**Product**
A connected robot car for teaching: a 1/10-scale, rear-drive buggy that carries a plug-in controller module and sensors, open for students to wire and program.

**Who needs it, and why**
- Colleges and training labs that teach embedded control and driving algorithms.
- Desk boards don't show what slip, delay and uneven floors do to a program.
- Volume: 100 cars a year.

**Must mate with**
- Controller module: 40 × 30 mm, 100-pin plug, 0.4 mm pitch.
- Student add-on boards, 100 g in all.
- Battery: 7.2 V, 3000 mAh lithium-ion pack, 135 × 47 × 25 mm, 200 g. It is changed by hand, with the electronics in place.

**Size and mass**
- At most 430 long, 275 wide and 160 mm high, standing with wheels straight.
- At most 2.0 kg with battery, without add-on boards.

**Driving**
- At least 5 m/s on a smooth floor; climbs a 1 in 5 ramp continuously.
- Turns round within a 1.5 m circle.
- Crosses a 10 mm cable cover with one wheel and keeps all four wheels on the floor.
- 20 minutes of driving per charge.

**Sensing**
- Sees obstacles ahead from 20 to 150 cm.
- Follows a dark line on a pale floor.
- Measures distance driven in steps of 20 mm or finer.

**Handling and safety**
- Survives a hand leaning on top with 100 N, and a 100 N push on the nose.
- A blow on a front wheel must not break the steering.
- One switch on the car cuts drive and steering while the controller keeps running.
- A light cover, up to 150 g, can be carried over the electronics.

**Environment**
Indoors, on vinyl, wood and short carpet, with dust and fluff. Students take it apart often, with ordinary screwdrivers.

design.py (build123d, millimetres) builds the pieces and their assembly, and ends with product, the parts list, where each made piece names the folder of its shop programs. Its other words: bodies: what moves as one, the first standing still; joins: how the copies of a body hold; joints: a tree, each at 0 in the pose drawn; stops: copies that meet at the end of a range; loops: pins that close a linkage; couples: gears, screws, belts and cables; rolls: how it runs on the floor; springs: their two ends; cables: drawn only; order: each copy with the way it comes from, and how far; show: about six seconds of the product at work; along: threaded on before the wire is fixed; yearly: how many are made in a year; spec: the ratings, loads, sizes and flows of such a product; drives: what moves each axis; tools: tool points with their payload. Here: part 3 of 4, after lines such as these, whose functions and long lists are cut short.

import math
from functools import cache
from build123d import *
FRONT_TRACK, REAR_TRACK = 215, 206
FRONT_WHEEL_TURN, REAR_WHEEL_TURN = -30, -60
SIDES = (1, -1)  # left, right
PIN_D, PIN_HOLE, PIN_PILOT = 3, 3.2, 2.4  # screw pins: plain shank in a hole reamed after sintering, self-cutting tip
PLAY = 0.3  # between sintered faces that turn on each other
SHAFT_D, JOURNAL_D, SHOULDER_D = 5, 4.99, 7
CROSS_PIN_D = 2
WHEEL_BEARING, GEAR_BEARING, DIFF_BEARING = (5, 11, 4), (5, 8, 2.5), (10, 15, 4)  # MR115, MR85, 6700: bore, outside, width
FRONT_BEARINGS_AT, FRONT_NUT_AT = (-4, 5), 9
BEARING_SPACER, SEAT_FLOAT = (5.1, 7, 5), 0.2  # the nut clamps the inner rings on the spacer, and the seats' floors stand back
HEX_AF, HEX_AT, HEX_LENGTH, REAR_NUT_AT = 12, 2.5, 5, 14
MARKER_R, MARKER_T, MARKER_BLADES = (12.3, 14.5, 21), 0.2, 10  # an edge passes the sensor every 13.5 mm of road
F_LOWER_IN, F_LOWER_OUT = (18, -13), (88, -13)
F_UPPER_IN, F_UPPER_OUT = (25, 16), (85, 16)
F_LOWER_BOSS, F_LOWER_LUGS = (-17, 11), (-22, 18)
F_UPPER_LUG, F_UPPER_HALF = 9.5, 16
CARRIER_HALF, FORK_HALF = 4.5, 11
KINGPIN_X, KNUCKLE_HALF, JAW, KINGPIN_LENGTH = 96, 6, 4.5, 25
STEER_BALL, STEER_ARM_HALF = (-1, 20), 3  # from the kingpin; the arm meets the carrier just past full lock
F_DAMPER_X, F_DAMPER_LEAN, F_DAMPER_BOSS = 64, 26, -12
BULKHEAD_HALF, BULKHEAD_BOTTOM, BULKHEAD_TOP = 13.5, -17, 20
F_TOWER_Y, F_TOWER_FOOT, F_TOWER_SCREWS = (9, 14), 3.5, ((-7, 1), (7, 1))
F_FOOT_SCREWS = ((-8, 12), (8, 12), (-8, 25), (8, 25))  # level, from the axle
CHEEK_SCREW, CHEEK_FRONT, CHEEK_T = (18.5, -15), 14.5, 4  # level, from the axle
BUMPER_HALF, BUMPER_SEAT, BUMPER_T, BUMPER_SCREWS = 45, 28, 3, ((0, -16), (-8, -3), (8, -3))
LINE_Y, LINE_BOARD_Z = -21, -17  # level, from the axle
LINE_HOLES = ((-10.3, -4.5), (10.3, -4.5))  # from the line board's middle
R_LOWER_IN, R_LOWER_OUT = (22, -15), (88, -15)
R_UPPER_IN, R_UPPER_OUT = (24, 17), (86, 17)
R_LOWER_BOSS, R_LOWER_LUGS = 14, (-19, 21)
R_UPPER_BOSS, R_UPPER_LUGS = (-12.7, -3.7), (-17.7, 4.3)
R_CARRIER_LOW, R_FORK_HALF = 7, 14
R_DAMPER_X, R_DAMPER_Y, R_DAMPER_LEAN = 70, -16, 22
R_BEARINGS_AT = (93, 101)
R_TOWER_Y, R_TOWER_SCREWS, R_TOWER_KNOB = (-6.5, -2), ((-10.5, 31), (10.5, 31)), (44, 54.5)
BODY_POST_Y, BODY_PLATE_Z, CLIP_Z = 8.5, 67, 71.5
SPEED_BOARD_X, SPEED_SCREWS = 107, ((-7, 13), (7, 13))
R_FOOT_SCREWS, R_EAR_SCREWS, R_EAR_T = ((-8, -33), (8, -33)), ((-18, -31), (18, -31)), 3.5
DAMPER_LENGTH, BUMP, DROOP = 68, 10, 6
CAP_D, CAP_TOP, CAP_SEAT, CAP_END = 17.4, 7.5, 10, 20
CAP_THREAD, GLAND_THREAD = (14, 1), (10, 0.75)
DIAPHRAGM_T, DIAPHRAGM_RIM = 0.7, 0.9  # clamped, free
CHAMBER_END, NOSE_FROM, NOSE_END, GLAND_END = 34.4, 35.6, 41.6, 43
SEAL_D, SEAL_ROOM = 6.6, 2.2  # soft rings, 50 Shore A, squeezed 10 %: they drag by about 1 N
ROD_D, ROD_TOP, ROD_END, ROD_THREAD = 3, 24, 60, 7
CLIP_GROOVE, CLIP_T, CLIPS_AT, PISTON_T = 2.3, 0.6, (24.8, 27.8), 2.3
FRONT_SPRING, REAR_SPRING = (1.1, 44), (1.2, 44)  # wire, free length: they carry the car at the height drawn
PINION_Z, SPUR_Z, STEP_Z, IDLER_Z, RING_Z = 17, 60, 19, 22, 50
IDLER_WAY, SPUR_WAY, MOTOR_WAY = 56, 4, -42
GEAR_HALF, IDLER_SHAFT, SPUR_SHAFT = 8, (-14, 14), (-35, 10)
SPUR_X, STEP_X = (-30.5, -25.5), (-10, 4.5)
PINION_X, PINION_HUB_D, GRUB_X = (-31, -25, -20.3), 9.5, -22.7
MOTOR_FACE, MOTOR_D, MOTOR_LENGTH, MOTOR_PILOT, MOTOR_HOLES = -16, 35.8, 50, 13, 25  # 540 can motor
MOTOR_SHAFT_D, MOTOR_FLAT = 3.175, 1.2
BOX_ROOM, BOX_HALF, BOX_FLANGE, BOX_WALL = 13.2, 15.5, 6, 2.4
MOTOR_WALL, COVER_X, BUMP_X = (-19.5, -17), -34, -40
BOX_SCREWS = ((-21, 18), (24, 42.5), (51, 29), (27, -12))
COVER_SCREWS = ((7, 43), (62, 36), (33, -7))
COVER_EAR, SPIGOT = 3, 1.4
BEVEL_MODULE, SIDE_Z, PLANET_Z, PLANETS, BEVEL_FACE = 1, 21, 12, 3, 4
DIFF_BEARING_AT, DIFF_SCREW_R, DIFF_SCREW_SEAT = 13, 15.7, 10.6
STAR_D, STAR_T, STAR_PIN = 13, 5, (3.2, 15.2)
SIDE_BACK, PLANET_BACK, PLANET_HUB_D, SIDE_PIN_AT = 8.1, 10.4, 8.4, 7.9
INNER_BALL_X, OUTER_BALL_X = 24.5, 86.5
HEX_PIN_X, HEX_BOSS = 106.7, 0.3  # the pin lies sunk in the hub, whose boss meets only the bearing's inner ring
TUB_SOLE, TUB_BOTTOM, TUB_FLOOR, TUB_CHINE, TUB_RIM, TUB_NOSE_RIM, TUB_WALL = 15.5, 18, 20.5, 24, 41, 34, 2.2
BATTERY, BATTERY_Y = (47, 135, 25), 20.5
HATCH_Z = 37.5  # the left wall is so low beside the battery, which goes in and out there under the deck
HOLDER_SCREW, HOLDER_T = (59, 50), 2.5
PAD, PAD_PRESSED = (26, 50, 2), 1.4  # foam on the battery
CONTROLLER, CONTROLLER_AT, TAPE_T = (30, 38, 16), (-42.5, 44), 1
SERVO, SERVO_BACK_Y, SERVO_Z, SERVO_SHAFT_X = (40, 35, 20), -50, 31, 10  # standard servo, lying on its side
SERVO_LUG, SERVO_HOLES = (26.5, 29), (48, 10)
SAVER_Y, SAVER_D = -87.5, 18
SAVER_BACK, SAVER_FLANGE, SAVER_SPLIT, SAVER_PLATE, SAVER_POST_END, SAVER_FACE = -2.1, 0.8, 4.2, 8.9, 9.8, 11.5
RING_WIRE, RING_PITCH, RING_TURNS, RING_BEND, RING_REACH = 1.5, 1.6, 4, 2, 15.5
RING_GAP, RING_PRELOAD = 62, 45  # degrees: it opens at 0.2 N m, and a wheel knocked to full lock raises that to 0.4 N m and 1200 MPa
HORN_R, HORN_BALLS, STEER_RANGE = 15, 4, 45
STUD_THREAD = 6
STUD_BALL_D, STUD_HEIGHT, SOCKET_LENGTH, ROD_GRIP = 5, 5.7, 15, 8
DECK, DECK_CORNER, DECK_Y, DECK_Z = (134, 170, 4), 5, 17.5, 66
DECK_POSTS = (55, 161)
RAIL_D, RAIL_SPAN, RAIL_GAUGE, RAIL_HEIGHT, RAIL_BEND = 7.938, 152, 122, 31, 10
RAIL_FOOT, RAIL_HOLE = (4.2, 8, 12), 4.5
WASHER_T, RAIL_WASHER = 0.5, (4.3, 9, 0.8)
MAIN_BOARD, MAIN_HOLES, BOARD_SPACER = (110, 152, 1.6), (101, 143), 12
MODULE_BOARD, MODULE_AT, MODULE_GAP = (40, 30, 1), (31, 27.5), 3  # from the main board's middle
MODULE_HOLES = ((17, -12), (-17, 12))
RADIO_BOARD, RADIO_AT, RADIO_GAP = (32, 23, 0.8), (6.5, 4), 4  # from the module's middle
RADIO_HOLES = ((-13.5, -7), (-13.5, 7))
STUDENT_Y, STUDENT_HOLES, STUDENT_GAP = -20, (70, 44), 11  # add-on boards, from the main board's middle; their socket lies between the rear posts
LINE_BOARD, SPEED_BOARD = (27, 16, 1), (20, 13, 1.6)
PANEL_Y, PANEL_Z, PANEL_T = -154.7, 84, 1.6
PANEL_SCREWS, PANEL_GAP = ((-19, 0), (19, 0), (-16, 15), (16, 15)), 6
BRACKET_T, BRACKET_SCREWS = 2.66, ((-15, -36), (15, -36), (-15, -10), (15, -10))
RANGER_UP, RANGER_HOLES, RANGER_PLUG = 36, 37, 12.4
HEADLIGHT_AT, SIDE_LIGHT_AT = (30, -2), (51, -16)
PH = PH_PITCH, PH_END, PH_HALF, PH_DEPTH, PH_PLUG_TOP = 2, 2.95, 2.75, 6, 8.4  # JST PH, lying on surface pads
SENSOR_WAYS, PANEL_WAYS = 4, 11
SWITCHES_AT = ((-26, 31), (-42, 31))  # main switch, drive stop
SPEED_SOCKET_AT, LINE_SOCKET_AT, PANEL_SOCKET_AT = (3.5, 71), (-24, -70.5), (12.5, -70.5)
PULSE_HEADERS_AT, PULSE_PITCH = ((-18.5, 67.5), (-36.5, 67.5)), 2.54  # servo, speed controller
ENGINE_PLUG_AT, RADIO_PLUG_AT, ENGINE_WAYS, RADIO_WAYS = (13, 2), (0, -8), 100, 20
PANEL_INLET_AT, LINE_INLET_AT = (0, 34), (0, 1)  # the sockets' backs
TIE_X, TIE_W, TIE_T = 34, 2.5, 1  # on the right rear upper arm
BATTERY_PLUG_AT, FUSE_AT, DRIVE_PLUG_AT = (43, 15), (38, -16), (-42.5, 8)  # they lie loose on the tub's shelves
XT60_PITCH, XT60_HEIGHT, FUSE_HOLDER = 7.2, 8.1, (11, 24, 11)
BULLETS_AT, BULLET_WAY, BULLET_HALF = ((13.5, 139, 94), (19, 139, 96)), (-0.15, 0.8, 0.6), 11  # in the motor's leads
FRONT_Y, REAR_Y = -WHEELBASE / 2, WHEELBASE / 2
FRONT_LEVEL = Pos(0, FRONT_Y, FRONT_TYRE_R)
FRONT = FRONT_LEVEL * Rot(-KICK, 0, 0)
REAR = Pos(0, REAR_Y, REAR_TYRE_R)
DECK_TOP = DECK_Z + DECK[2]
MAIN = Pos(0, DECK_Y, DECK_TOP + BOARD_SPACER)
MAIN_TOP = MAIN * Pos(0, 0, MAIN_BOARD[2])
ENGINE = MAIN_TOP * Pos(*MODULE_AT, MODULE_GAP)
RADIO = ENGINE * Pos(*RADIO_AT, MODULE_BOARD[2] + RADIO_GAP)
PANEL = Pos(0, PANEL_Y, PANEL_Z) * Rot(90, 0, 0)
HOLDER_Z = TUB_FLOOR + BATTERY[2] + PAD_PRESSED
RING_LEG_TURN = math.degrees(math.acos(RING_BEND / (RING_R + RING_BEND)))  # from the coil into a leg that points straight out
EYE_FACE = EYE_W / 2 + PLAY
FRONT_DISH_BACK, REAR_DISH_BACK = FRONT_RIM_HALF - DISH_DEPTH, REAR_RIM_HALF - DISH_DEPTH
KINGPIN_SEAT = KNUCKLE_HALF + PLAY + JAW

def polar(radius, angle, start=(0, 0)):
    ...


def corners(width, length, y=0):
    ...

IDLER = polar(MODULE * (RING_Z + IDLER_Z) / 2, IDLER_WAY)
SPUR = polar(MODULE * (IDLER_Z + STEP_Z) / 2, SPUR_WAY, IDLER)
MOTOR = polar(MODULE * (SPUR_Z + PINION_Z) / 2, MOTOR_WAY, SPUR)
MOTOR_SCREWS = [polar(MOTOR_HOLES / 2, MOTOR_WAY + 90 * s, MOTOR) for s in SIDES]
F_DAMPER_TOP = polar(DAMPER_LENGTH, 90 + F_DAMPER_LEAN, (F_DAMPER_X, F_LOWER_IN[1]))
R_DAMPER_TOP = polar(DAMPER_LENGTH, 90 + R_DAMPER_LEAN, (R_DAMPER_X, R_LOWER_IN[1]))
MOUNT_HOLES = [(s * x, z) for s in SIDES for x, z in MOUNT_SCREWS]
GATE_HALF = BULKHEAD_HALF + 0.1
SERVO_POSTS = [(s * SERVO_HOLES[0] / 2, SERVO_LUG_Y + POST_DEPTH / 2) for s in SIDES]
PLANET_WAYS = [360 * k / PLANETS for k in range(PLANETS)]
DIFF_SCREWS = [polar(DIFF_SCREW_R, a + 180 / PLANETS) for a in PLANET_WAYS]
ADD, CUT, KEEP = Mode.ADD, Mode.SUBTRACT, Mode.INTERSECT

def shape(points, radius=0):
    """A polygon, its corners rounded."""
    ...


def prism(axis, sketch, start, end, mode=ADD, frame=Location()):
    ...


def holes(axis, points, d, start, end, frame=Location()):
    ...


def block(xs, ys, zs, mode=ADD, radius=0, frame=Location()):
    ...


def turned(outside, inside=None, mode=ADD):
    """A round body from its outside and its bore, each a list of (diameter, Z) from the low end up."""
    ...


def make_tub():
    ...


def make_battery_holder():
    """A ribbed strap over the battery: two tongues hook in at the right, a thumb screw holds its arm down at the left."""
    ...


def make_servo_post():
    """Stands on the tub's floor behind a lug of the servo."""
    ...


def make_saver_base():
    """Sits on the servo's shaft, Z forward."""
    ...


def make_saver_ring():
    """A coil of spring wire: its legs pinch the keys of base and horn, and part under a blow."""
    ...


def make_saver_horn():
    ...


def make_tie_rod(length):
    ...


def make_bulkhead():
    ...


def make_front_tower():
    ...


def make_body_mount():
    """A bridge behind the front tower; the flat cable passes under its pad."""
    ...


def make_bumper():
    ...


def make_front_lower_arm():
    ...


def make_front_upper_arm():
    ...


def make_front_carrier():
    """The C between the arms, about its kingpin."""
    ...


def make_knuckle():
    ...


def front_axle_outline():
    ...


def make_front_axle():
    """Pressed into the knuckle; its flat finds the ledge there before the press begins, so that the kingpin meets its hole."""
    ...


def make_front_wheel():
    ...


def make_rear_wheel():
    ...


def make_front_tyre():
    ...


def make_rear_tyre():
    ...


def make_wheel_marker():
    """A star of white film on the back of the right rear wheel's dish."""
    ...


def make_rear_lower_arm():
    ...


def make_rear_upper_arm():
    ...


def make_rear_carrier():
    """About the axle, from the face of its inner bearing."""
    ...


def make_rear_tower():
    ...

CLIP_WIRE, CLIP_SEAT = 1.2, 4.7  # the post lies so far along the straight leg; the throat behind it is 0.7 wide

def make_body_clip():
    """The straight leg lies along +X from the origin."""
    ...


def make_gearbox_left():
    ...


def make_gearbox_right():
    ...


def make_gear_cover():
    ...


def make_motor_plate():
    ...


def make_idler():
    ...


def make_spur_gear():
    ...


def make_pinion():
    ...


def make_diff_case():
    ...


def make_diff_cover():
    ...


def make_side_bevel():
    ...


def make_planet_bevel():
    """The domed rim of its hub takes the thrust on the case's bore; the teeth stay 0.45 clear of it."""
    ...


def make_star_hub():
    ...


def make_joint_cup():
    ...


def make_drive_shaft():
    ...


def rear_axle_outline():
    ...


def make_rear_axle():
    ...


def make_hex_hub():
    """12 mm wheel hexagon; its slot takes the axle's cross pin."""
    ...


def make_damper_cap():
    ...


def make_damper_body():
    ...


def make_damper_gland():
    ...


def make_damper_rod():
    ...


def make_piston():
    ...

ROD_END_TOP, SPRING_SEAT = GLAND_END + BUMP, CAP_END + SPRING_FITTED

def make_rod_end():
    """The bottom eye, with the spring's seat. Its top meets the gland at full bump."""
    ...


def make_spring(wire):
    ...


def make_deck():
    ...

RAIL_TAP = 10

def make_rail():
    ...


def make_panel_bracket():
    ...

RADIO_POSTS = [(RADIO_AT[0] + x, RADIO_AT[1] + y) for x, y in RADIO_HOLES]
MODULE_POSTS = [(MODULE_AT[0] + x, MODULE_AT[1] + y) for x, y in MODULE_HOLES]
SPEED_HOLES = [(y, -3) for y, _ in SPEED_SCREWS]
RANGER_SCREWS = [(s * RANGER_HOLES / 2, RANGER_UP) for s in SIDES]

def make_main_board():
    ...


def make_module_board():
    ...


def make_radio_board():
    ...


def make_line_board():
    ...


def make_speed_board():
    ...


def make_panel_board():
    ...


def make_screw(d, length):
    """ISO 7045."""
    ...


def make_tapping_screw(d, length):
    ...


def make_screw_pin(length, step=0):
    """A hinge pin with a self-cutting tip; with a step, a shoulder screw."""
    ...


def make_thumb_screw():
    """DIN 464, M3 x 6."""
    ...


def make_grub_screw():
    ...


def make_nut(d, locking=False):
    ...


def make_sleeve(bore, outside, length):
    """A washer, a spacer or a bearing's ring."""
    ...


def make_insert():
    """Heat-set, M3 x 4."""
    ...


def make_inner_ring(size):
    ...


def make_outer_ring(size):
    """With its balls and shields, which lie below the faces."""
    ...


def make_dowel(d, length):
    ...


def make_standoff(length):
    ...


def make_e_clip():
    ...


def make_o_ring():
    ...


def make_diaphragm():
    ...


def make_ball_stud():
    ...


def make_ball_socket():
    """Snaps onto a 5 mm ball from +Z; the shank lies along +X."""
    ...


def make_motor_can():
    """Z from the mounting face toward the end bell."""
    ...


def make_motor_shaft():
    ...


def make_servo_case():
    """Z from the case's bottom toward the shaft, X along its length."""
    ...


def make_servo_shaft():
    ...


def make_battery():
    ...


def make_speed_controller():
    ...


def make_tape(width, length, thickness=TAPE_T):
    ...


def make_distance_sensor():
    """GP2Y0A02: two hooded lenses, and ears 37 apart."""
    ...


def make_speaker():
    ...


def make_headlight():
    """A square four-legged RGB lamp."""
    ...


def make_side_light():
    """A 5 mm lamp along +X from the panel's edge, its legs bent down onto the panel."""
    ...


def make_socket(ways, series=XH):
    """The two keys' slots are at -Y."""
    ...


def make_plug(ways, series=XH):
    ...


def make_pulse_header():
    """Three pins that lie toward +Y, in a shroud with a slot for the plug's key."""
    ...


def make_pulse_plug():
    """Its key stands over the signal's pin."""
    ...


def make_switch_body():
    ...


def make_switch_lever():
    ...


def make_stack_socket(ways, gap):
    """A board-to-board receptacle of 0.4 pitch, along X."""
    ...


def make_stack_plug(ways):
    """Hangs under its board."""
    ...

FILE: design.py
def make_student_socket():
    """Two rows of 20 for the pins under an add-on board, along X."""
    top = STUDENT_GAP - 2.5
    with BuildPart() as socket:
        block((-10 * PULSE_PITCH, 10 * PULSE_PITCH), (-PULSE_PITCH, PULSE_PITCH), (0, top))
        holes("z", [(PULSE_PITCH * (k - 9.5), s * PULSE_PITCH / 2) for k in range(20) for s in SIDES], 0.9, 2, top)
    return socket.part


def make_cable_tie():
    """Round an arm and the wires on it, along X."""
    inside = [(-6, -2.5), (8, -2.5), (8, 2.5), (3.5, 3.6), (-1.5, 3.6), (-6, 2.5)]
    with BuildPart() as tie:
        prism("x", offset(shape(inside), TIE_T, mode=Mode.PRIVATE), -TIE_W / 2, TIE_W / 2)
        prism("x", shape(inside), -TIE_W / 2, TIE_W / 2, CUT)
        block((-2.2, 2.2), (8.5, 12), (-2.2, 2.2))
    return tie.part


def xt60_nose(grow):
    x, low, high = 6.9 + grow, 0.9 - grow, 7.2 + grow
    return shape([(2 - x, low), (x, low), (x, high), (2 - x, high), (-x, high - 2), (-x, low + 2)])


def make_battery_socket():
    """XT60: plus on the flat side, at +X, and minus between the two bevelled corners; its mouth is at +Y."""
    with BuildPart() as socket:
        block((-7.8, 7.8), (-10, 6), (0, XT60_HEIGHT), radius=0.5)
        prism("y", xt60_nose(0), -1.5, 6, CUT)
    return socket.part


def make_battery_plug():
    with BuildPart() as plug:
        prism("y", xt60_nose(0.02), -1.5, 6)
        block((-7.8, 7.8), (6, 14), (0, XT60_HEIGHT), radius=0.5)
    return plug.part


def make_fuse_holder():
    """In a lead that runs along Y."""
    width, length, height = FUSE_HOLDER
    with BuildPart() as holder:
        block((-width / 2, width / 2), (-length / 2, length / 2), (0, height), radius=2)
        block((-1.78, 1.78), (-5.43, 5.43), (height - 4, height), CUT)
    return holder.part


def make_fuse():
    """The head of a mini blade fuse."""
    with BuildPart() as fuse:
        block((-1.8, 1.8), (-5.45, 5.45), (0, 8.8))
    return fuse.part


def make_bullet_socket():
    """A 4 mm bullet connector in its sleeve; the mouth is at Z = 0."""
    with BuildPart() as socket:
        turned([(4, -BULLET_HALF), (5.5, 3 - BULLET_HALF), (5.5, 0)])
        holes("z", [(0, 0)], 4, -7, 0)
    return socket.part


def make_bullet_plug():
    with BuildPart() as plug:
        turned([(3, -7), (4.04, -6), (4.04, 0), (5.5, 0), (5.5, BULLET_HALF - 3), (4, BULLET_HALF)])
    return plug.part


# ======== Places


def aim(point, way, frame=Location()):
    """At a point of a frame, with Z along way."""
    return frame * Location(Plane(point, z_dir=way))


def spot(frame, *point):
    return [round(v, 3) for v in (frame * Pos(*point)).position]


def heading(frame, *way):
    return [round(v, 5) for v in (frame * Pos(*way)).position - frame.position]


UP, DOWN, AHEAD, BEHIND, LEFT, RIGHT = (0, 0, 1), (0, 0, -1), (0, -1, 0), (0, 1, 0), (1, 0, 0), (-1, 0, 0)
CROSSWISE = Plane.YZ.location  # Z to the car's left, X to the rear


def arm_at(frame, pin, s):
    return frame * Pos(s * pin[0], 0, pin[1]) * Rot(0, 90 - 90 * s, 0)


def outward(frame, x, s):
    """On an axle, Z outward."""
    return frame * Pos(s * x, 0, 0) * Rot(0, 90 - 90 * s, 0) * CROSSWISE


def pins_at(frame, pin, y):
    return [aim((s * pin[0], y, pin[1]), AHEAD, frame) for s in SIDES]


def shaft_at(centre, x=0, turn=0):
    return REAR * CROSSWISE * Pos(*centre, x) * Rot(0, 0, turn)


def meshed(phase, teeth, way, mate_teeth):
    """The turn of a gear that lies toward way from one turned by phase."""
    return way + 180 + 180 / mate_teeth + (way - phase) * teeth / mate_teeth


IDLER_TURN = meshed(0, RING_Z, IDLER_WAY, IDLER_Z)
SPUR_TURN = meshed(IDLER_TURN, IDLER_Z, SPUR_WAY, STEP_Z)
PINION_TURN = meshed(SPUR_TURN, SPUR_Z, MOTOR_WAY, PINION_Z)
DIFF = shaft_at((0, 0))
OUTPUTS = [outward(REAR, 0, s) for s in SIDES]
PLANET_AT = [DIFF * Rot(0, 0, way) * Rot(0, 90, 0) for way in PLANET_WAYS]
FRONT_WHEELS = [outward(FRONT, FRONT_TRACK / 2, s) for s in SIDES]
REAR_WHEELS = [outward(REAR, REAR_TRACK / 2, s) for s in SIDES]
KNUCKLES = [arm_at(FRONT, (KINGPIN_X, 0), s) for s in SIDES]
DAMPERS = [frame * Pos(s * top[0], y, top[1]) * Rot(0, 180 - s * lean, 0)
           for frame, top, y, lean in ((FRONT, F_DAMPER_TOP, 0, F_DAMPER_LEAN), (REAR, R_DAMPER_TOP, R_DAMPER_Y, R_DAMPER_LEAN)) for s in SIDES]
SERVO_AT = Pos(0, SERVO_BACK_Y, SERVO_Z) * Rot(90, 0, 0)
SAVER = Pos(SERVO_SHAFT_X, SAVER_Y, SERVO_Z) * Rot(90, 0, 0)
STUDS = [*(SAVER * Pos(s * HORN_BALLS, HORN_R, SAVER_FACE) for s in SIDES), *(FRONT * Pos(s * (KINGPIN_X + STEER_BALL[0]), STEER_BALL[1], STEER_ARM_HALF) for s in SIDES)]
BALLS = [(stud * Pos(0, 0, STUD_HEIGHT)).position for stud in STUDS]


def socket_at(k):
    """On ball k, pointing at the other ball of its tie rod."""
    along, stud = (BALLS[(k + 2) % 4] - BALLS[k]).normalized(), Plane(STUDS[k]).z_dir
    return Location(Plane(BALLS[k], along, stud - along * stud.dot(along)))


SOCKETS = [socket_at(k) for k in range(4)]
TIE_RODS = [round((BALLS[k + 2] - BALLS[k]).length - 2 * (SOCKET_LENGTH - ROD_GRIP)) for k in range(2)]
TIE_ROD_AT = [SOCKETS[k] * Pos(((BALLS[k + 2] - BALLS[k]).length - TIE_RODS[k]) / 2, 0, 0) * Rot(0, 90, 0) for k in range(2)]
PANEL_FACE = PANEL * Pos(0, 0, PANEL_T)
BRACKET = PANEL * Pos(0, 0, -PANEL_GAP - BRACKET_T)
LINE = FRONT_LEVEL * Pos(0, LINE_Y, LINE_BOARD_Z) * Rot(0, 180, 0)
SPEED = REAR * Pos(-SPEED_BOARD_X, 0, SPEED_SCREWS[0][1] - SPEED_HOLES[0][1]) * Rot(0, 0, 180) * CROSSWISE
SENSOR_SOCKETS = [MAIN_TOP * Pos(*SPEED_SOCKET_AT), MAIN_TOP * Pos(*LINE_SOCKET_AT)]
PANEL_SOCKET = MAIN_TOP * Pos(*PANEL_SOCKET_AT)
PANEL_INLET = PANEL * Pos(*PANEL_INLET_AT, -PH_HALF) * Rot(-90, 0, 0) * Rot(0, 0, 180)
LINE_INLET = LINE * Pos(*LINE_INLET_AT, LINE_BOARD[2] + PH_HALF) * Rot(-90, 0, 0)
PULSE_HEADERS = [MAIN_TOP * Pos(*p) for p in PULSE_HEADERS_AT]
BATTERY_PLUG, FUSE, DRIVE_PLUG = Pos(*BATTERY_PLUG_AT, TUB_FLOOR + XT60_HEIGHT) * Rot(0, 180, 0), Pos(*FUSE_AT, TUB_FLOOR), Pos(*DRIVE_PLUG_AT, TUB_FLOOR) * Rot(0, 0, 180)
BULLETS = [aim(p, BULLET_WAY) for p in BULLETS_AT]
WHEEL_BEARINGS_AT = [*(wheel * Pos(0, 0, z) for wheel in FRONT_WHEELS for z in FRONT_BEARINGS_AT), *(out * Pos(0, 0, z) for out in OUTPUTS for z in R_BEARINGS_AT), shaft_at(SPUR, SPUR_X[0])]
GEAR_BEARINGS_AT = [shaft_at(IDLER, -GEAR_HALF), shaft_at(IDLER, GEAR_HALF - GEAR_BEARING[2]), shaft_at(SPUR, STEP_X[1] - GEAR_BEARING[2])]
DIFF_BEARINGS_AT = [out * Pos(0, 0, DIFF_BEARING_AT) for out in OUTPUTS]


def cross_pin(frame, z, length):
    return frame * Pos(-length / 2, 0, z) * Rot(0, 90, 0)


if __name__ == "__main__":
    front_lower_arm, front_upper_arm, front_carrier, knuckle, front_axle = make_front_lower_arm(), make_front_upper_arm(), make_front_carrier(), make_knuckle(), make_front_axle()
    rear_lower_arm, rear_upper_arm, rear_carrier, rear_axle, hex_hub = make_rear_lower_arm(), make_rear_upper_arm(), make_rear_carrier(), make_rear_axle(), make_hex_hub()
    front_wheel, front_tyre, rear_wheel, rear_tyre = make_front_wheel(), make_front_tyre(), make_rear_wheel(), make_rear_tyre()
    side_bevel, planet_bevel, joint_cup, drive_shaft = make_side_bevel(), make_planet_bevel(), make_joint_cup(), make_drive_shaft()
    cap, damper_body, gland, damper_rod, piston, rod_end = make_damper_cap(), make_damper_body(), make_damper_gland(), make_damper_rod(), make_piston(), make_rod_end()
    diaphragm, o_ring, e_clip, front_spring, rear_spring = make_diaphragm(), make_o_ring(), make_e_clip(), make_spring(FRONT_SPRING[0]), make_spring(REAR_SPRING[0])
    wheel_outer, gear_outer, diff_outer = make_outer_ring(WHEEL_BEARING), make_outer_ring(GEAR_BEARING), make_outer_ring(DIFF_BEARING)
    servo_post, ball_stud, ball_socket, rail, headlight, side_light = make_servo_post(), make_ball_stud(), make_ball_socket(), make_rail(), make_headlight(), make_side_light()
    short_tapper, long_tapper, small_tapper, washer = make_tapping_screw(2.9, 9.5), make_tapping_screw(2.9, 13), make_tapping_screw(2.2, 6.5), make_sleeve(3.2, 7, WASHER_T)
    xt60_socket, xt60_plug = make_battery_socket(), make_battery_plug()
    deck_at = Pos(0, DECK_Y, DECK_Z)

    assembly = Compound(children=[
        Location() * make_tub(),  # Tub-1
        Pos(0, BATTERY_Y, TUB_FLOOR) * make_battery(),  # Battery-1
        Pos(0, 0, HOLDER_Z) * make_battery_holder(),  # Battery holder-1
        Pos(0, BATTERY_Y, HOLDER_Z - PAD[2]) * make_tape(*PAD),  # Battery pad-1
        Pos(*HOLDER_SCREW, HATCH_Z) * make_insert(),  # Holder insert-1
        Pos(*HOLDER_SCREW, HATCH_Z + HOLDER_T) * make_thumb_screw(),  # Holder screw-1
        Pos(*CONTROLLER_AT, TUB_FLOOR) * make_tape(CONTROLLER[0] - 4, CONTROLLER[1] - 4),  # Controller tape-1
        Pos(*CONTROLLER_AT, TUB_FLOOR + TAPE_T) * make_speed_controller(),  # Speed controller-1

        SERVO_AT * make_servo_case(),  # Servo case-1
        SAVER * make_servo_shaft(),  # Servo shaft-1
        *[Pos(*p, TUB_FLOOR) * servo_post for p in SERVO_POSTS],  # Servo post
        *[aim((*p, TUB_BOTTOM), DOWN) * short_tapper for p in SERVO_POSTS],  # Post screw
        *[SERVO_AT * Pos(x, SERVO_HOLES[1] / 2, SERVO_LUG[1]) * washer for x, _ in SERVO_POSTS],  # Servo washer
        *[SERVO_AT * Pos(x, SERVO_HOLES[1] / 2, SERVO_LUG[1] + WASHER_T) * short_tapper for x, _ in SERVO_POSTS],  # Servo screw
        SAVER * make_saver_base(),  # Saver base-1
        SAVER * Pos(0, 0, SAVER_FLANGE + PLAY + RING_WIRE / 2) * Rot(0, 0, 180 + RING_GAP / 2 - RING_LEG_TURN) * make_saver_ring(),  # Saver ring-1
        SAVER * make_saver_horn(),  # Saver horn-1
        SAVER * Pos(0, 0, SAVER_POST_END) * washer,  # Saver washer-1
        SAVER * Pos(0, 0, SAVER_POST_END + WASHER_T) * make_screw(3, 12),  # Saver screw-1
        *[place * ball_stud for place in STUDS],  # Ball stud
        *[place * ball_socket for place in SOCKETS],  # Ball socket
        TIE_ROD_AT[0] * make_tie_rod(TIE_RODS[0]),  # Left tie rod-1
        TIE_ROD_AT[1] * make_tie_rod(TIE_RODS[1]),  # Right tie rod-1

        FRONT * make_bulkhead(),  # Bulkhead-1
        *[aim((x, FRONT_Y + y, TUB_BOTTOM), DOWN) * short_tapper for x, y in F_FOOT_SCREWS],  # Bulkhead screw
        *[aim((s * (GATE_HALF + CHEEK_T), *CHEEK_SCREW), (s, 0, 0), FRONT_LEVEL) * long_tapper for s in SIDES],  # Cheek screw
        FRONT * make_front_tower(),  # Front tower-1
        FRONT * make_body_mount(),  # Body mount-1
        *[aim((x, F_TOWER_Y[0], z), AHEAD, FRONT) * make_tapping_screw(2.2, 9.5) for x, z in MOUNT_HOLES],  # Mount screw
        *[FRONT * Pos(*p, BULKHEAD_TOP + F_TOWER_FOOT) * short_tapper for p in F_TOWER_SCREWS],  # Front tower screw
        FRONT * make_bumper(),  # Bumper-1
        *[aim((*p, BULKHEAD_BOTTOM - BUMPER_T), DOWN, FRONT) * short_tapper for p in BUMPER_SCREWS],  # Bumper screw
        *[arm_at(FRONT, F_LOWER_IN, s) * front_lower_arm for s in SIDES],  # Front lower arm
        *[arm_at(FRONT, F_UPPER_IN, s) * front_upper_arm for s in SIDES],  # Front upper arm
        *[FRONT * Pos(s * KINGPIN_X, 0, 0) * Rot(0, 0, 90 - 90 * s) * front_carrier for s in SIDES],  # Front carrier
        *[place * knuckle for place in KNUCKLES],  # Knuckle
        *[place * Rot(0, 90, 0) * front_axle for place in KNUCKLES],  # Front axle
        *[FRONT * Pos(s * KINGPIN_X, 0, KINGPIN_SEAT) * make_screw_pin(KINGPIN_LENGTH) for s in SIDES],  # Kingpin
        *[place * make_screw_pin(40) for place in (*pins_at(FRONT, F_LOWER_IN, F_LOWER_LUGS[0]), *pins_at(REAR, R_LOWER_IN, R_LOWER_LUGS[0]))],  # Long pin
        *[place * make_screw_pin(2 * F_UPPER_HALF) for place in pins_at(FRONT, F_UPPER_IN, -F_UPPER_HALF)],  # Front upper pin
        *[place * make_screw_pin(2 * R_FORK_HALF) for place in pins_at(REAR, R_LOWER_OUT, -R_FORK_HALF)],  # Rear hub pin
        *[place * make_screw_pin(2 * FORK_HALF) for place in (*pins_at(FRONT, F_LOWER_OUT, -FORK_HALF), *pins_at(FRONT, F_UPPER_OUT, -FORK_HALF), *pins_at(REAR, R_UPPER_IN, R_UPPER_LUGS[0]), *pins_at(REAR, R_UPPER_OUT, -FORK_HALF))],  # Short pin

        *[place * Rot(0, 0, FRONT_WHEEL_TURN) * front_wheel for place in FRONT_WHEELS],  # Front wheel
        *[place * front_tyre for place in FRONT_WHEELS],  # Front tyre

        *[place * Rot(0, 0, REAR_WHEEL_TURN) * rear_wheel for place in REAR_WHEELS],  # Rear wheel
        *[place * rear_tyre for place in REAR_WHEELS],  # Rear tyre
        REAR_WHEELS[1] * Rot(0, 0, REAR_WHEEL_TURN) * Pos(0, 0, REAR_DISH_BACK - MARKER_T) * make_wheel_marker(),  # Wheel marker-1
        *[wheel * Pos(0, 0, z) * make_nut(4, True) for wheels, z in ((FRONT_WHEELS, FRONT_NUT_AT), (REAR_WHEELS, REAR_NUT_AT)) for wheel in wheels],  # Wheel nut
        *[wheel * Pos(0, 0, FRONT_BEARINGS_AT[0] + WHEEL_BEARING[2]) * make_sleeve(*BEARING_SPACER) for wheel in FRONT_WHEELS],  # Bearing spacer
        *[place * make_inner_ring(WHEEL_BEARING) for place in WHEEL_BEARINGS_AT],  # Wheel bearing inner
        *[place * wheel_outer for place in WHEEL_BEARINGS_AT],  # Wheel bearing outer

        REAR * make_gearbox_left(),  # Gearbox left-1
        REAR * make_gearbox_right(),  # Gearbox right-1
        *[aim((BOX_FLANGE, *p), LEFT, REAR) * long_tapper for p in BOX_SCREWS],  # Gearbox screw
        *[aim((x, REAR_Y + y, TUB_BOTTOM), DOWN) * short_tapper for x, y in R_FOOT_SCREWS],  # Foot screw
        *[Pos(x, REAR_Y + y, TUB_RIM + R_EAR_T) * long_tapper for x, y in R_EAR_SCREWS],  # Ear screw
        REAR * make_gear_cover(),  # Gear cover-1
        *[aim((MOTOR_WALL[0] - COVER_EAR, *p), RIGHT, REAR) * short_tapper for p in COVER_SCREWS],  # Cover screw
        shaft_at(MOTOR, MOTOR_FACE, MOTOR_WAY) * make_motor_can(),  # Motor can-1
        shaft_at(MOTOR, MOTOR_FACE, PINION_TURN) * make_motor_shaft(),  # Motor shaft-1
        shaft_at(MOTOR, MOTOR_WALL[1], MOTOR_WAY) * make_motor_plate(),  # Motor plate-1
        *[aim((MOTOR_WALL[0], *p), RIGHT, REAR) * washer for p in MOTOR_SCREWS],  # Motor washer
        *[aim((MOTOR_WALL[0] - WASHER_T, *p), RIGHT, REAR) * make_screw(3, 8) for p in MOTOR_SCREWS],  # Motor screw
        shaft_at(MOTOR, 0, PINION_TURN) * make_pinion(),  # Pinion-1
        shaft_at(MOTOR, GRUB_X, PINION_TURN) * Pos(MOTOR_FLAT + 3, 0, 0) * Rot(0, 90, 0) * make_grub_screw(),  # Grub screw-1
        shaft_at(SPUR, 0, SPUR_TURN) * make_spur_gear(),  # Spur gear-1
        shaft_at(SPUR, SPUR_SHAFT[0]) * make_dowel(SHAFT_D, SPUR_SHAFT[1] - SPUR_SHAFT[0]),  # Spur shaft-1
        shaft_at(IDLER, 0, IDLER_TURN) * make_idler(),  # Idler-1
        shaft_at(IDLER, IDLER_SHAFT[0]) * make_dowel(SHAFT_D, IDLER_SHAFT[1] - IDLER_SHAFT[0]),  # Idler shaft-1
        *[place * make_inner_ring(GEAR_BEARING) for place in GEAR_BEARINGS_AT],  # Gear bearing inner
        *[place * gear_outer for place in GEAR_BEARINGS_AT],  # Gear bearing outer

        DIFF * make_diff_case(),  # Diff case-1
        DIFF * make_diff_cover(),  # Diff cover-1
        *[DIFF * Pos(*p, DIFF_SCREW_SEAT) * make_tapping_screw(2.2, 9.5) for p in DIFF_SCREWS],  # Diff screw
        DIFF * make_star_hub(),  # Star hub-1
        *[place * Pos(0, 0, STAR_PIN[0]) * make_dowel(PIN_D, STAR_PIN[1] - STAR_PIN[0]) for place in PLANET_AT],  # Star pin
        *[place * Rot(0, 0, 180 / PLANET_Z) * planet_bevel for place in PLANET_AT],  # Planet bevel
        *[place * side_bevel for place in OUTPUTS],  # Side bevel
        *[place * joint_cup for place in OUTPUTS],  # Joint cup
        *[cross_pin(place, SIDE_PIN_AT, 8) * make_dowel(CROSS_PIN_D, 8) for place in OUTPUTS],  # Bevel pin
        *[place * make_inner_ring(DIFF_BEARING) for place in DIFF_BEARINGS_AT],  # Diff bearing inner
        *[place * diff_outer for place in DIFF_BEARINGS_AT],  # Diff bearing outer

        *[place * Pos(0, 0, INNER_BALL_X) * drive_shaft for place in OUTPUTS],  # Drive shaft
        *[cross_pin(place, z, 10) * make_dowel(CROSS_PIN_D, 10) for place in OUTPUTS for z in (INNER_BALL_X, OUTER_BALL_X)],  # Drive pin
        *[place * rear_axle for place in OUTPUTS],  # Rear axle
        *[cross_pin(place, HEX_PIN_X, 10) * make_dowel(CROSS_PIN_D, 10) for place in OUTPUTS],  # Hub pin
        *[place * Pos(0, 0, HEX_AT) * hex_hub for place in REAR_WHEELS],  # Hex hub
        *[arm_at(REAR, R_LOWER_IN, s) * rear_lower_arm for s in SIDES],  # Rear lower arm
        *[arm_at(REAR, R_UPPER_IN, s) * rear_upper_arm for s in SIDES],  # Rear upper arm
        *[REAR * Pos(s * R_BEARINGS_AT[0], 0, 0) * Rot(0, 0, 90 - 90 * s) * rear_carrier for s in SIDES],  # Rear carrier
        REAR * make_rear_tower(),  # Rear tower-1
        *[aim((x, R_TOWER_Y[0], z), AHEAD, REAR) * long_tapper for x, z in R_TOWER_SCREWS],  # Rear tower screw
        REAR * Pos(0, BODY_POST_Y - CLIP_SEAT, CLIP_Z) * Rot(0, 0, 90) * make_body_clip(),  # Body clip-1

        *[place * cap for place in DAMPERS],  # Damper cap
        *[place * Pos(0, 0, CAP_SEAT) * diaphragm for place in DAMPERS],  # Diaphragm
        *[place * damper_body for place in DAMPERS],  # Damper body
        *[place * Pos(0, 0, NOSE_END - SEAL_ROOM * k) * o_ring for place in DAMPERS for k in (1.5, 0.5)],  # Rod seal
        *[place * gland for place in DAMPERS],  # Damper gland
        *[place * damper_rod for place in DAMPERS],  # Damper rod
        *[place * Pos(0, 0, CLIPS_AT[0] + CLIP_T + 0.05) * piston for place in DAMPERS],  # Piston
        *[place * Pos(0, 0, z) * Rot(0, 0, 90) * e_clip for place in DAMPERS for z in CLIPS_AT],  # Piston clip
        *[place * rod_end for place in DAMPERS],  # Rod end
        *[place * Pos(0, 0, CAP_END) * front_spring for place in DAMPERS[:2]],  # Front spring
        *[place * Pos(0, 0, CAP_END) * rear_spring for place in DAMPERS[2:]],  # Rear spring
        *[aim((0, -EYE_FACE, z), AHEAD, place) * make_screw_pin(14, 2 * EYE_FACE) for places, z in ((DAMPERS, 0), (DAMPERS[2:], DAMPER_LENGTH)) for place in places],  # Step screw
        *[aim((0, F_DAMPER_BOSS, DAMPER_LENGTH), AHEAD, place) * make_screw_pin(22, EYE_FACE - F_DAMPER_BOSS) for place in DAMPERS[:2]],  # Long step screw

        *[Pos(*p, TUB_RIM) * make_standoff(DECK_Z - TUB_RIM) for p in corners(*DECK_POSTS, DECK_Y)],  # Deck post
        *[aim((*p, TUB_RIM - 3), DOWN) * make_screw(3, 8) for p in corners(*DECK_POSTS, DECK_Y)],  # Deck post screw
        deck_at * make_deck(),  # Deck-1
        *[deck_at * Pos(*p, DECK[2]) * washer for p in corners(*DECK_POSTS)],  # Deck washer
        *[deck_at * Pos(*p, DECK[2] + WASHER_T) * make_screw(3, 8) for p in corners(*DECK_POSTS)],  # Deck screw
        *[deck_at * Pos(*p, DECK[2]) * make_sleeve(*RAIL_FOOT) for p in corners(RAIL_GAUGE, RAIL_SPAN)],  # Rail foot
        *[Pos(s * RAIL_GAUGE / 2, DECK_Y, DECK_TOP + RAIL_FOOT[2]) * rail for s in SIDES],  # Rail
        *[aim((*p, 0), DOWN, deck_at) * make_sleeve(*RAIL_WASHER) for p in corners(RAIL_GAUGE, RAIL_SPAN)],  # Rail washer
        *[aim((*p, -RAIL_WASHER[2]), DOWN, deck_at) * make_screw(4, 25) for p in corners(RAIL_GAUGE, RAIL_SPAN)],  # Rail screw
        *[deck_at * Pos(*p, DECK[2]) * make_standoff(BOARD_SPACER) for p in corners(*MAIN_HOLES)],  # Board spacer
        *[aim((*p, 0), DOWN, deck_at) * washer for p in corners(*MAIN_HOLES)],  # Spacer washer
        *[aim((*p, -WASHER_T), DOWN, deck_at) * make_screw(3, 8) for p in corners(*MAIN_HOLES)],  # Spacer screw
        MAIN * make_main_board(),  # Main board-1
        *[MAIN_TOP * Pos(*p) * make_screw(3, 8) for p in corners(*MAIN_HOLES)],  # Board screw
        ENGINE * make_module_board(),  # Module board-1
        RADIO * make_radio_board(),  # Radio board-1
        *[MAIN_TOP * Pos(*p) * make_sleeve(2, 4, MODULE_GAP) for p in MODULE_POSTS],  # Module standoff
        *[ENGINE * Pos(*p, MODULE_BOARD[2]) * make_screw(2, 3) for p in MODULE_HOLES],  # Module screw
        *[ENGINE * Pos(*p, MODULE_BOARD[2]) * make_sleeve(2, 4, RADIO_GAP) for p in RADIO_POSTS],  # Radio standoff
        *[RADIO * Pos(*p, RADIO_BOARD[2]) * make_screw(2, 4) for p in RADIO_HOLES],  # Radio screw
        ENGINE * Pos(*ENGINE_PLUG_AT, -MODULE_GAP) * Rot(0, 0, 90) * make_stack_socket(ENGINE_WAYS, MODULE_GAP),  # Module socket-1
        ENGINE * Pos(*ENGINE_PLUG_AT) * Rot(0, 0, 90) * make_stack_plug(ENGINE_WAYS),  # Module plug-1
        RADIO * Pos(*RADIO_PLUG_AT, -RADIO_GAP) * make_stack_socket(RADIO_WAYS, RADIO_GAP),  # Radio socket-1
        RADIO * Pos(*RADIO_PLUG_AT) * make_stack_plug(RADIO_WAYS),  # Radio plug-1
        MAIN_TOP * Pos(0, STUDENT_Y + STUDENT_HOLES[1] / 2) * make_student_socket(),  # Student socket-1
        *[MAIN_TOP * Pos(*p) * make_sleeve(3, 6, STUDENT_GAP) for p in corners(*STUDENT_HOLES, STUDENT_Y)],  # Student post
        *[MAIN_TOP * Pos(*p) * make_switch_body() for p in SWITCHES_AT],  # Toggle switch
        *[MAIN_TOP * Pos(*p) * make_switch_lever() for p in SWITCHES_AT],  # Toggle lever
        *[place * make_socket(SENSOR_WAYS) for place in SENSOR_SOCKETS],  # Sensor socket
        *[place * make_plug(SENSOR_WAYS) for place in SENSOR_SOCKETS],  # Sensor plug
        LINE_INLET * make_socket(SENSOR_WAYS, PH),  # Line socket-1
        LINE_INLET * make_plug(SENSOR_WAYS, PH),  # Line plug-1
        PANEL_SOCKET * make_socket(PANEL_WAYS),  # Ribbon socket-1
        PANEL_SOCKET * make_plug(PANEL_WAYS),  # Ribbon plug-1
        PANEL_INLET * make_socket(PANEL_WAYS, PH),  # Panel socket-1
        PANEL_INLET * make_plug(PANEL_WAYS, PH),  # Panel plug-1
        *[place * make_pulse_header() for place in PULSE_HEADERS],  # Pulse header
        *[place * make_pulse_plug() for place in PULSE_HEADERS],  # Pulse plug
        BATTERY_PLUG * xt60_socket,  # Battery socket-1
        BATTERY_PLUG * xt60_plug,  # Battery plug-1
        FUSE * make_fuse_holder(),  # Fuse holder-1
        FUSE * Pos(0, 0, FUSE_HOLDER[2] - 4) * make_fuse(),  # Fuse-1
        DRIVE_PLUG * xt60_socket,  # Drive socket-1
        DRIVE_PLUG * xt60_plug,  # Drive plug-1
        *[place * make_bullet_socket() for place in BULLETS],  # Motor socket
        *[place * make_bullet_plug() for place in BULLETS],  # Motor plug

        BRACKET * make_panel_bracket(),  # Panel bracket-1
        *[BRACKET * Pos(*p, BRACKET_T) * short_tapper for p in BRACKET_SCREWS],  # Bracket screw
        *[PANEL * Pos(*p, -PANEL_GAP) * make_sleeve(3.2, 5.5, PANEL_GAP) for p in PANEL_SCREWS],  # Panel spacer
        PANEL * make_panel_board(),  # Panel board-1
        *[PANEL_FACE * Pos(*p) * make_screw(3, 16) for p in PANEL_SCREWS],  # Panel screw
        *[aim((*p, 0), DOWN, BRACKET) * make_nut(3, True) for p in PANEL_SCREWS],  # Panel nut
        PANEL_FACE * Pos(0, RANGER_UP) * make_distance_sensor(),  # Distance sensor-1
        *[PANEL_FACE * Pos(*p, 1.5) * make_screw(3, 8) for p in RANGER_SCREWS],  # Sensor screw
        *[aim((*p, 0), DOWN, PANEL) * make_nut(3, True) for p in RANGER_SCREWS],  # Sensor nut
        PANEL_FACE * make_speaker(),  # Speaker-1
        *[PANEL_FACE * Pos(s * HEADLIGHT_AT[0], HEADLIGHT_AT[1]) * headlight for s in SIDES],  # Headlight
        *[PANEL_FACE * Pos(s * SIDE_LIGHT_AT[0], SIDE_LIGHT_AT[1]) * Rot(0, 0, 90 - 90 * s) * side_light for s in SIDES],  # Side light

        LINE * make_line_board(),  # Line board-1
        *[LINE * Pos(*p, LINE_BOARD[2]) * small_tapper for p in LINE_HOLES],  # Line board screw
        SPEED * make_speed_board(),  # Speed board-1
        *[SPEED * Pos(*p, SPEED_BOARD[2]) * small_tapper for p in SPEED_HOLES],  # Speed board screw
        REAR * Pos(-R_UPPER_IN[0] - TIE_X, 0, R_UPPER_IN[1]) * make_cable_tie(),  # Cable tie-1
    ])

# ======== The product


def made(name, material, finish, **more):
    return name, {"folder": name.lower().replace(" ", "_"), "material": material, "finish": finish, **more}


def sintered(name, finish="black plastic", **more):
    return made(name, "PA12", finish, **more)


def bought(name, what, **more):
    return name, {"bought": what, **more}


def thread(male, d, pitch, start, end):
    along_z = lambda p: [0, 0, p] if isinstance(p, (int, float)) else list(p)
    return {"male": male, "d": d, "pitch": pitch, "from": along_z(start), "to": along_z(end)}


def screw_pin(name, kind, length, tip):
    return bought(name, f"{kind} 3x{length}", material="steel", finish="blackened steel", threads=[thread(True, PIN_D, -1, tip - length, -length)])


def standoff(name, length):
    return bought(name, f"hexagon spacer M3x{length}, tapped through", material="brass", finish="nickel", threads=[thread(False, 3, 0.5, 0, length)])


def ball_bearing(name, code, size):
    return [bought(f"{name} {ring}", f"ball bearing {code} {size[0]}x{size[1]}x{size[2]}", material="steel", finish="steel") for ring in ("inner", "outer")]


def named(piece, *numbers):
    return [f"{piece}-{n}" for n in numbers]


def every(piece, count):
    return named(piece, *range(1, count + 1))


STEEL, ACETAL, ALUMINIUM = "free-cutting steel 11SMnPb30", "acetal (POM)", "aluminium 6061-T6"
MOTOR_UNIT, SERVO_UNIT = "540 brushed DC motor 7.2 V, 15000 rpm, 0.2 N m stall", "standard servo 5 V, 0.4 N m, 0.2 s per 60 deg"
SHORT_TAPPER, LONG_TAPPER, SMALL_TAPPER = "TAPPING 2.9x9.5", "TAPPING 2.9x13", "TAPPING 2.2x6.5"

pieces = dict([
    *(sintered(name) for name in ("Tub", "Battery holder", "Servo post", "Bulkhead", "Front tower", "Bumper", "Front lower arm", "Front upper arm", "Front carrier",
                                  "Gearbox left", "Gearbox right", "Gear cover", "Rear lower arm", "Rear upper arm", "Rear carrier", "Rear tower", "Body mount")),
    *(sintered(name, "#d8d4bc plastic") for name in ("Knuckle", "Saver base", "Saver horn")),
    made("Saver ring", "spring steel", "blackened steel"),
    *(sintered(name, "#74777c plastic") for name in ("Front wheel", "Rear wheel")),
    *(made(name, "rubber NR", "black rubber") for name in ("Front tyre", "Rear tyre")),
    made("Wheel marker", "PET", "white plastic"),
    *(made(name, "stainless steel 304", "stainless steel", threads=[thread(True, 3, 0.5, 0, ROD_GRIP + 1), thread(True, 3, 0.5, length, length - ROD_GRIP - 1)]) for name, length in zip(("Left tie rod", "Right tie rod"), TIE_RODS)),
    made("Front axle", STEEL, "zinc steel", threads=[thread(True, 4, 0.7, front_axle_outline()[-3][1], front_axle_outline()[-1][1])]),
    made("Rear axle", STEEL, "blackened steel", threads=[thread(True, 4, 0.7, rear_axle_outline()[0][-3][1], rear_axle_outline()[0][-1][1])]),
    *(made(name, STEEL, "blackened steel") for name in ("Joint cup", "Drive shaft")),
    made("Hex hub", ALUMINIUM, "aluminium"),
    made("Motor plate", "phenolic laminate", "#b08a50 plastic"),
    made("Pinion", "brass C360", "brass", threads=[thread(False, 3, 0.5, (PINION_HUB_D / 2, 0, GRUB_X), (MOTOR_SHAFT_D / 2, 0, GRUB_X))]),
    *(made(name, ACETAL, "#ece6d2 plastic") for name in ("Spur gear", "Idler", "Diff case", "Diff cover", "Piston")),
    made("Star hub", "brass C360", "brass"),
    *(made(name, "PA6-GF30", "#8c8f94 plastic") for name in ("Side bevel", "Planet bevel")),
    made("Body clip", "stainless spring steel 301", "stainless steel", flexible=True),
    made("Damper cap", ACETAL, "black plastic", threads=[thread(False, *CAP_THREAD, CAP_END, CAP_SEAT + 1.6)]),
    made("Damper body", ACETAL, "black plastic", threads=[thread(True, *CAP_THREAD, CAP_SEAT + DIAPHRAGM_T + 2, CAP_END - 0.5), thread(True, *GLAND_THREAD, NOSE_FROM + 1.3, NOSE_END - 1.4)]),
    made("Damper gland", ACETAL, "black plastic", threads=[thread(False, *GLAND_THREAD, NOSE_FROM + 0.2, NOSE_END - 1.2)]),
    made("Damper rod", "stainless steel 303", "stainless steel", threads=[thread(True, 3, 0.5, ROD_END - ROD_THREAD - 1, ROD_END)]),
    made("Rod end", ACETAL, "black plastic", threads=[thread(False, 3, 0.5, ROD_END_TOP, ROD_END + 0.9)]),
    *(made(name, "spring steel", "nickel") for name in ("Front spring", "Rear spring")),
    made("Deck", "PC", "#a9c6dc clear"),
    made("Rail", "stainless steel 304", "chrome", threads=[thread(False, 4, 0.7, (0, s * RAIL_SPAN / 2, 0), (0, s * RAIL_SPAN / 2, RAIL_TAP)) for s in SIDES]),
    made("Panel bracket", "aluminium 5052-H32", "#55585c paint"),
    *(made(name, "FR4", "#13854a plastic") for name in ("Main board", "Module board", "Radio board", "Speed board")),
    *(made(name, "FR4", "#2b2c2f plastic") for name in ("Panel board", "Line board")),

    bought("Battery", "lithium-ion battery pack 7.2 V 3000 mAh 30 A, 60 A peak, with protection and thermistor", finish="#22242a plastic", grams=200),
    bought("Speed controller", "brushed motor speed controller 7.2 V 60 A, with brake and reverse", finish="black plastic", grams=45),
    bought("Controller tape", "double-sided foam tape 1 mm", material="foam", finish="black rubber"),
    bought("Battery pad", f"self-adhesive foam pad {PAD[2]} mm", material="foam", finish="black rubber"),
    bought("Servo case", SERVO_UNIT, finish="black plastic", grams=39),
    bought("Servo shaft", SERVO_UNIT, finish="white plastic", grams=2, threads=[thread(False, 3, 0.5, 3, -4)]),
    bought("Motor can", MOTOR_UNIT, material="steel", finish="zinc steel", grams=156, threads=[thread(False, 3, 0.5, (0, s * MOTOR_HOLES / 2, 0), (0, s * MOTOR_HOLES / 2, 6)) for s in SIDES]),
    bought("Motor shaft", MOTOR_UNIT, material="steel", finish="steel", grams=4),
    bought("Distance sensor", "infrared distance sensor GP2Y0A02, 5 V 33 mA, 20 to 150 cm", finish="black plastic", grams=5),
    bought("Speaker", "speaker 28 mm, 8 ohm 0.5 W", finish="black plastic", grams=5),
    bought("Headlight", "RGB LED 7.6 mm square, 3 x 20 mA", finish="#f2f0e4 plastic", grams=0.4),
    bought("Side light", "orange LED 5 mm, 20 mA, with formed legs", finish="#f4f4f4 plastic", grams=0.3),
    bought("Ball stud", "ball joint 5 mm, M3 stud", material="steel", finish="zinc steel", threads=[thread(True, 3, -0.5, 0, -STUD_THREAD)]),
    bought("Ball socket", "ball socket 5 mm, M3", material="PA6", finish="black plastic", flexible=True, threads=[thread(False, 3, 0.5, (SOCKET_LENGTH, 0, 0), (SOCKET_LENGTH - ROD_GRIP - 2, 0, 0))]),
    bought("Diaphragm", "damper diaphragm 13 mm", material="rubber NBR", finish="black rubber"),
    bought("Rod seal", "ORING 3x2", material="rubber NBR", finish="black rubber"),
    bought("Piston clip", "DIN6799 2.3"),
    *ball_bearing("Wheel bearing", "MR115ZZ", WHEEL_BEARING), *ball_bearing("Gear bearing", "MR85ZZ", GEAR_BEARING), *ball_bearing("Diff bearing", "6700ZZ", DIFF_BEARING),
    screw_pin("Kingpin", "screw pin", KINGPIN_LENGTH, 8), screw_pin("Long pin", "screw pin", 40, 7), screw_pin("Front upper pin", "screw pin", 2 * F_UPPER_HALF, 7), screw_pin("Rear hub pin", "screw pin", 2 * R_FORK_HALF, 7), screw_pin("Short pin", "screw pin", 2 * FORK_HALF, 7),
    screw_pin("Step screw", "step screw", 14, 14 - 2 * EYE_FACE), screw_pin("Long step screw", "step screw", 22, 22 - EYE_FACE + F_DAMPER_BOSS),
    *(bought(name, SHORT_TAPPER) for name in ("Post screw", "Servo screw", "Bulkhead screw", "Front tower screw", "Bumper screw", "Foot screw", "Cover screw", "Bracket screw")),
    *(bought(name, LONG_TAPPER, finish="blackened steel") for name in ("Gearbox screw", "Ear screw", "Rear tower screw", "Cheek screw")),
    *(bought(name, SMALL_TAPPER) for name in ("Line board screw", "Speed board screw")),
    bought("Mount screw", "TAPPING 2.2x9.5", finish="brass"),
    # Machine screws and the grub screw that have no lock nut carry a dry locking patch
    bought("Holder insert", "INSERT M3x4"), bought("Holder screw", "knurled thumb screw DIN 464 M3x6", material="steel", finish="zinc steel", threads=[thread(True, 3, 0.5, 0, -6)]),
    *(bought(name, "ISO7045 M3x8") for name in ("Motor screw", "Deck post screw", "Deck screw", "Spacer screw", "Board screw")),
    bought("Diff screw", "TAPPING 2.2x9.5"), bought("Saver screw", "ISO7045 M3x12"), bought("Rail screw", "ISO7045 M4x25"), bought("Grub screw", "ISO4026 M3x3"),
    bought("Panel screw", "ISO7045 M3x16", finish="blackened steel"), bought("Sensor screw", "ISO7045 M3x8", finish="blackened steel"),
    bought("Panel nut", "ISO10511 M3"), bought("Sensor nut", "ISO10511 M3"), bought("Wheel nut", "ISO10511 M4"), bought("Rail washer", "ISO7089 M4"),
    *(bought(f"{name} washer", "ISO7089 M3") for name in ("Servo", "Saver", "Motor", "Deck", "Spacer")),
    bought("Spur shaft", "ISO2338 5x45"), bought("Idler shaft", "ISO2338 5x28"),  # h8, so that the bearings slide on
    bought("Star pin", "ISO2338 3x12"), bought("Bevel pin", "ISO2338 2x8"), bought("Drive pin", "ISO2338 2x10"), bought("Hub pin", "ISO2338 2x10"),
    standoff("Deck post", DECK_Z - TUB_RIM), standoff("Board spacer", BOARD_SPACER),
    bought("Panel spacer", f"spacer sleeve 3.2x5.5x{PANEL_GAP}", material="brass", finish="nickel"),
    *(bought(name, "spacer sleeve {}x{}x{}".format(*size), material=material, finish=finish) for name, size, material, finish in (("Rail foot", RAIL_FOOT, "brass", "chrome"), ("Bearing spacer", BEARING_SPACER, "steel", "steel"))),
    *(bought(f"{name} standoff", f"solderable standoff M2x{gap}", material="brass", finish="tin", threads=[thread(False, 2, 0.4, 0, gap)]) for name, gap in (("Module", MODULE_GAP), ("Radio", RADIO_GAP))),
    bought("Module screw", "ISO7045 M2x3"), bought("Radio screw", "ISO7045 M2x4"),
    bought("Student post", f"solderable standoff M3x{STUDENT_GAP}", material="brass", finish="tin", threads=[thread(False, 3, 0.5, 0, STUDENT_GAP)]),
    bought("Student socket", "pin socket, 2 rows of 20 ways, 2.54 pitch, 3 A", finish="black plastic"),
    *(bought(f"{name} {half}", f"board-to-board {kind} DF40, {ways} ways, 0.4 pitch", finish="black plastic") for name, ways in (("Module", ENGINE_WAYS), ("Radio", RADIO_WAYS)) for half, kind in (("socket", "receptacle"), ("plug", "header"))),
    bought("Toggle switch", "toggle switch on-off, 28 V 5 A", finish="#c81e32 plastic", grams=2), bought("Toggle lever", "toggle switch on-off, 28 V 5 A", finish="nickel", grams=3),
    *(bought(name, f"JST XH {kind}, {ways} ways, 3 A", finish="white plastic") for name, kind, ways in (
        ("Sensor socket", "top entry header", SENSOR_WAYS), ("Sensor plug", "plug", SENSOR_WAYS), ("Ribbon socket", "top entry header", PANEL_WAYS), ("Ribbon plug", "plug", PANEL_WAYS))),
    *(bought(f"{name} {half}", f"JST PH {kind}, {ways} ways, 2 A", finish="white plastic") for name, ways in (("Line", SENSOR_WAYS), ("Panel", PANEL_WAYS)) for half, kind in (("socket", "side entry header SM4-TB"), ("plug", "plug"))),
    bought("Pulse header", "right-angle board connector, shrouded and keyed pins, 3 ways, 2.54 pitch, 3 A", finish="black plastic"), bought("Pulse plug", "servo plug, 3 ways, keyed, 3 A", finish="black plastic"),
    *(bought(f"{name} {half}", f"XT60 {half}, 2 poles, 30 A, 60 A peak", finish="yellow plastic") for name in ("Battery", "Drive") for half in ("socket", "plug")),
    *(bought(f"Motor {half}", f"sleeved 4 mm bullet connector, {half}, 30 A, 60 A peak", finish="white plastic") for half in ("socket", "plug")),
    bought("Fuse holder", "in-line holder for a mini blade fuse, 30 A", finish="black plastic"), bought("Fuse", "mini blade fuse 32 V 30 A", finish="green plastic"),
    bought("Cable tie", "cable tie 2.5 x 100", material="PA6", finish="black plastic", flexible=True),
])

# ---- Bodies and joints
bodies = {
    "chassis": ["Tub-1"],
    # Above 0.2 N m the horn turns on the base against the ring; they stand here as one body
    "saver": ["Servo shaft-1", "Saver base-1", "Saver ring-1", "Saver horn-1", "Saver washer-1", "Saver screw-1", *named("Ball stud", 1, 2)],
    "rotor": ["Motor shaft-1", "Pinion-1", "Grub screw-1"],
    "spur gear": ["Spur gear-1", "Wheel bearing outer-9", "Gear bearing outer-3"],
    "idler": ["Idler-1", *named("Gear bearing outer", 1, 2)],
    "diff case": ["Diff case-1", "Diff cover-1", *every("Diff screw", PLANETS), "Star hub-1", *every("Star pin", PLANETS), *every("Diff bearing inner", 2)],
    **{f"planet {n}": [f"Planet bevel-{n}"] for n in range(1, PLANETS + 1)},
}
joints, loops, couples, stops, springs, joins = [], [], [], [], [], []


def hinge(name, on, moves, at, axis, span=None, **more):
    joints.append({"name": name, "type": "hinge", "on": on, "moves": moves, "at": at, "axis": list(axis), **({"range": list(span)} if span else {}), **more})


def arm_swing(pivot, top, eye, stroke, axis):
    """The angle by which an arm rises when its damper shortens by stroke."""
    reach, lever = ((Vector(point) - Vector(pivot)).cross(Vector(axis)).length for point in (top, eye))
    angle = lambda length: math.degrees(math.acos((reach**2 + lever**2 - length**2) / (2 * reach * lever)))
    return round(angle(DAMPER_LENGTH) - angle(DAMPER_LENGTH - stroke), 2)


def corner_swings(pins, top, eye, rise):
    """The angles by which upper arm, carrier (on the lower arm) and damper turn when the lower arm rises by an angle. Points are (X, Z)."""
    lower_in, lower_out, upper_in, upper_out = pins
    way = lambda a, b: math.degrees(math.atan2(b[1] - a[1], b[0] - a[0]))
    lower_end, eye_now = (polar(math.dist(lower_in, point), rise, lower_in) for point in (lower_out, eye))
    span, arm, upright = math.dist(upper_in, lower_end), math.dist(upper_in, upper_out), math.dist(lower_out, upper_out)
    upper = way(upper_in, lower_end) + math.degrees(math.acos((span**2 + arm**2 - upright**2) / (2 * span * arm)))
    carrier = way(lower_end, polar(arm, upper, upper_in)) - way(lower_out, upper_out) - rise
    return [round(angle, 2) for angle in (upper, carrier, way(top, eye_now) - way(top, eye))]


FRONT_CORNER = (F_LOWER_IN, F_LOWER_OUT, F_UPPER_IN, F_UPPER_OUT), F_DAMPER_TOP, (F_DAMPER_X, F_LOWER_IN[1])
REAR_CORNER = (R_LOWER_IN, R_LOWER_OUT, R_UPPER_IN, R_UPPER_OUT), R_DAMPER_TOP, (R_DAMPER_X, R_LOWER_IN[1])

hinge("steering", "chassis", "saver", spot(SAVER, 0, 0, 0), AHEAD, (-STEER_RANGE, STEER_RANGE))
hinge("drive", "chassis", "diff case", spot(DIFF, 0, 0, 0), LEFT)
for name, centre in (("idler", IDLER), ("spur gear", SPUR), ("rotor", MOTOR)):
    hinge(name, "chassis", name, spot(shaft_at(centre), 0, 0, 0), LEFT)
couples += [
    {"follows": "idler", "drive": "drive", "ratio": -RING_Z / IDLER_Z, "between": ["Idler-1", "Diff case-1"]},
    {"follows": "spur gear", "drive": "idler", "ratio": -IDLER_Z / STEP_Z, "between": ["Spur gear-1", "Idler-1"]},
    {"follows": "rotor", "drive": "spur gear", "ratio": -SPUR_Z / PINION_Z, "between": ["Pinion-1", "Spur gear-1"]},
]
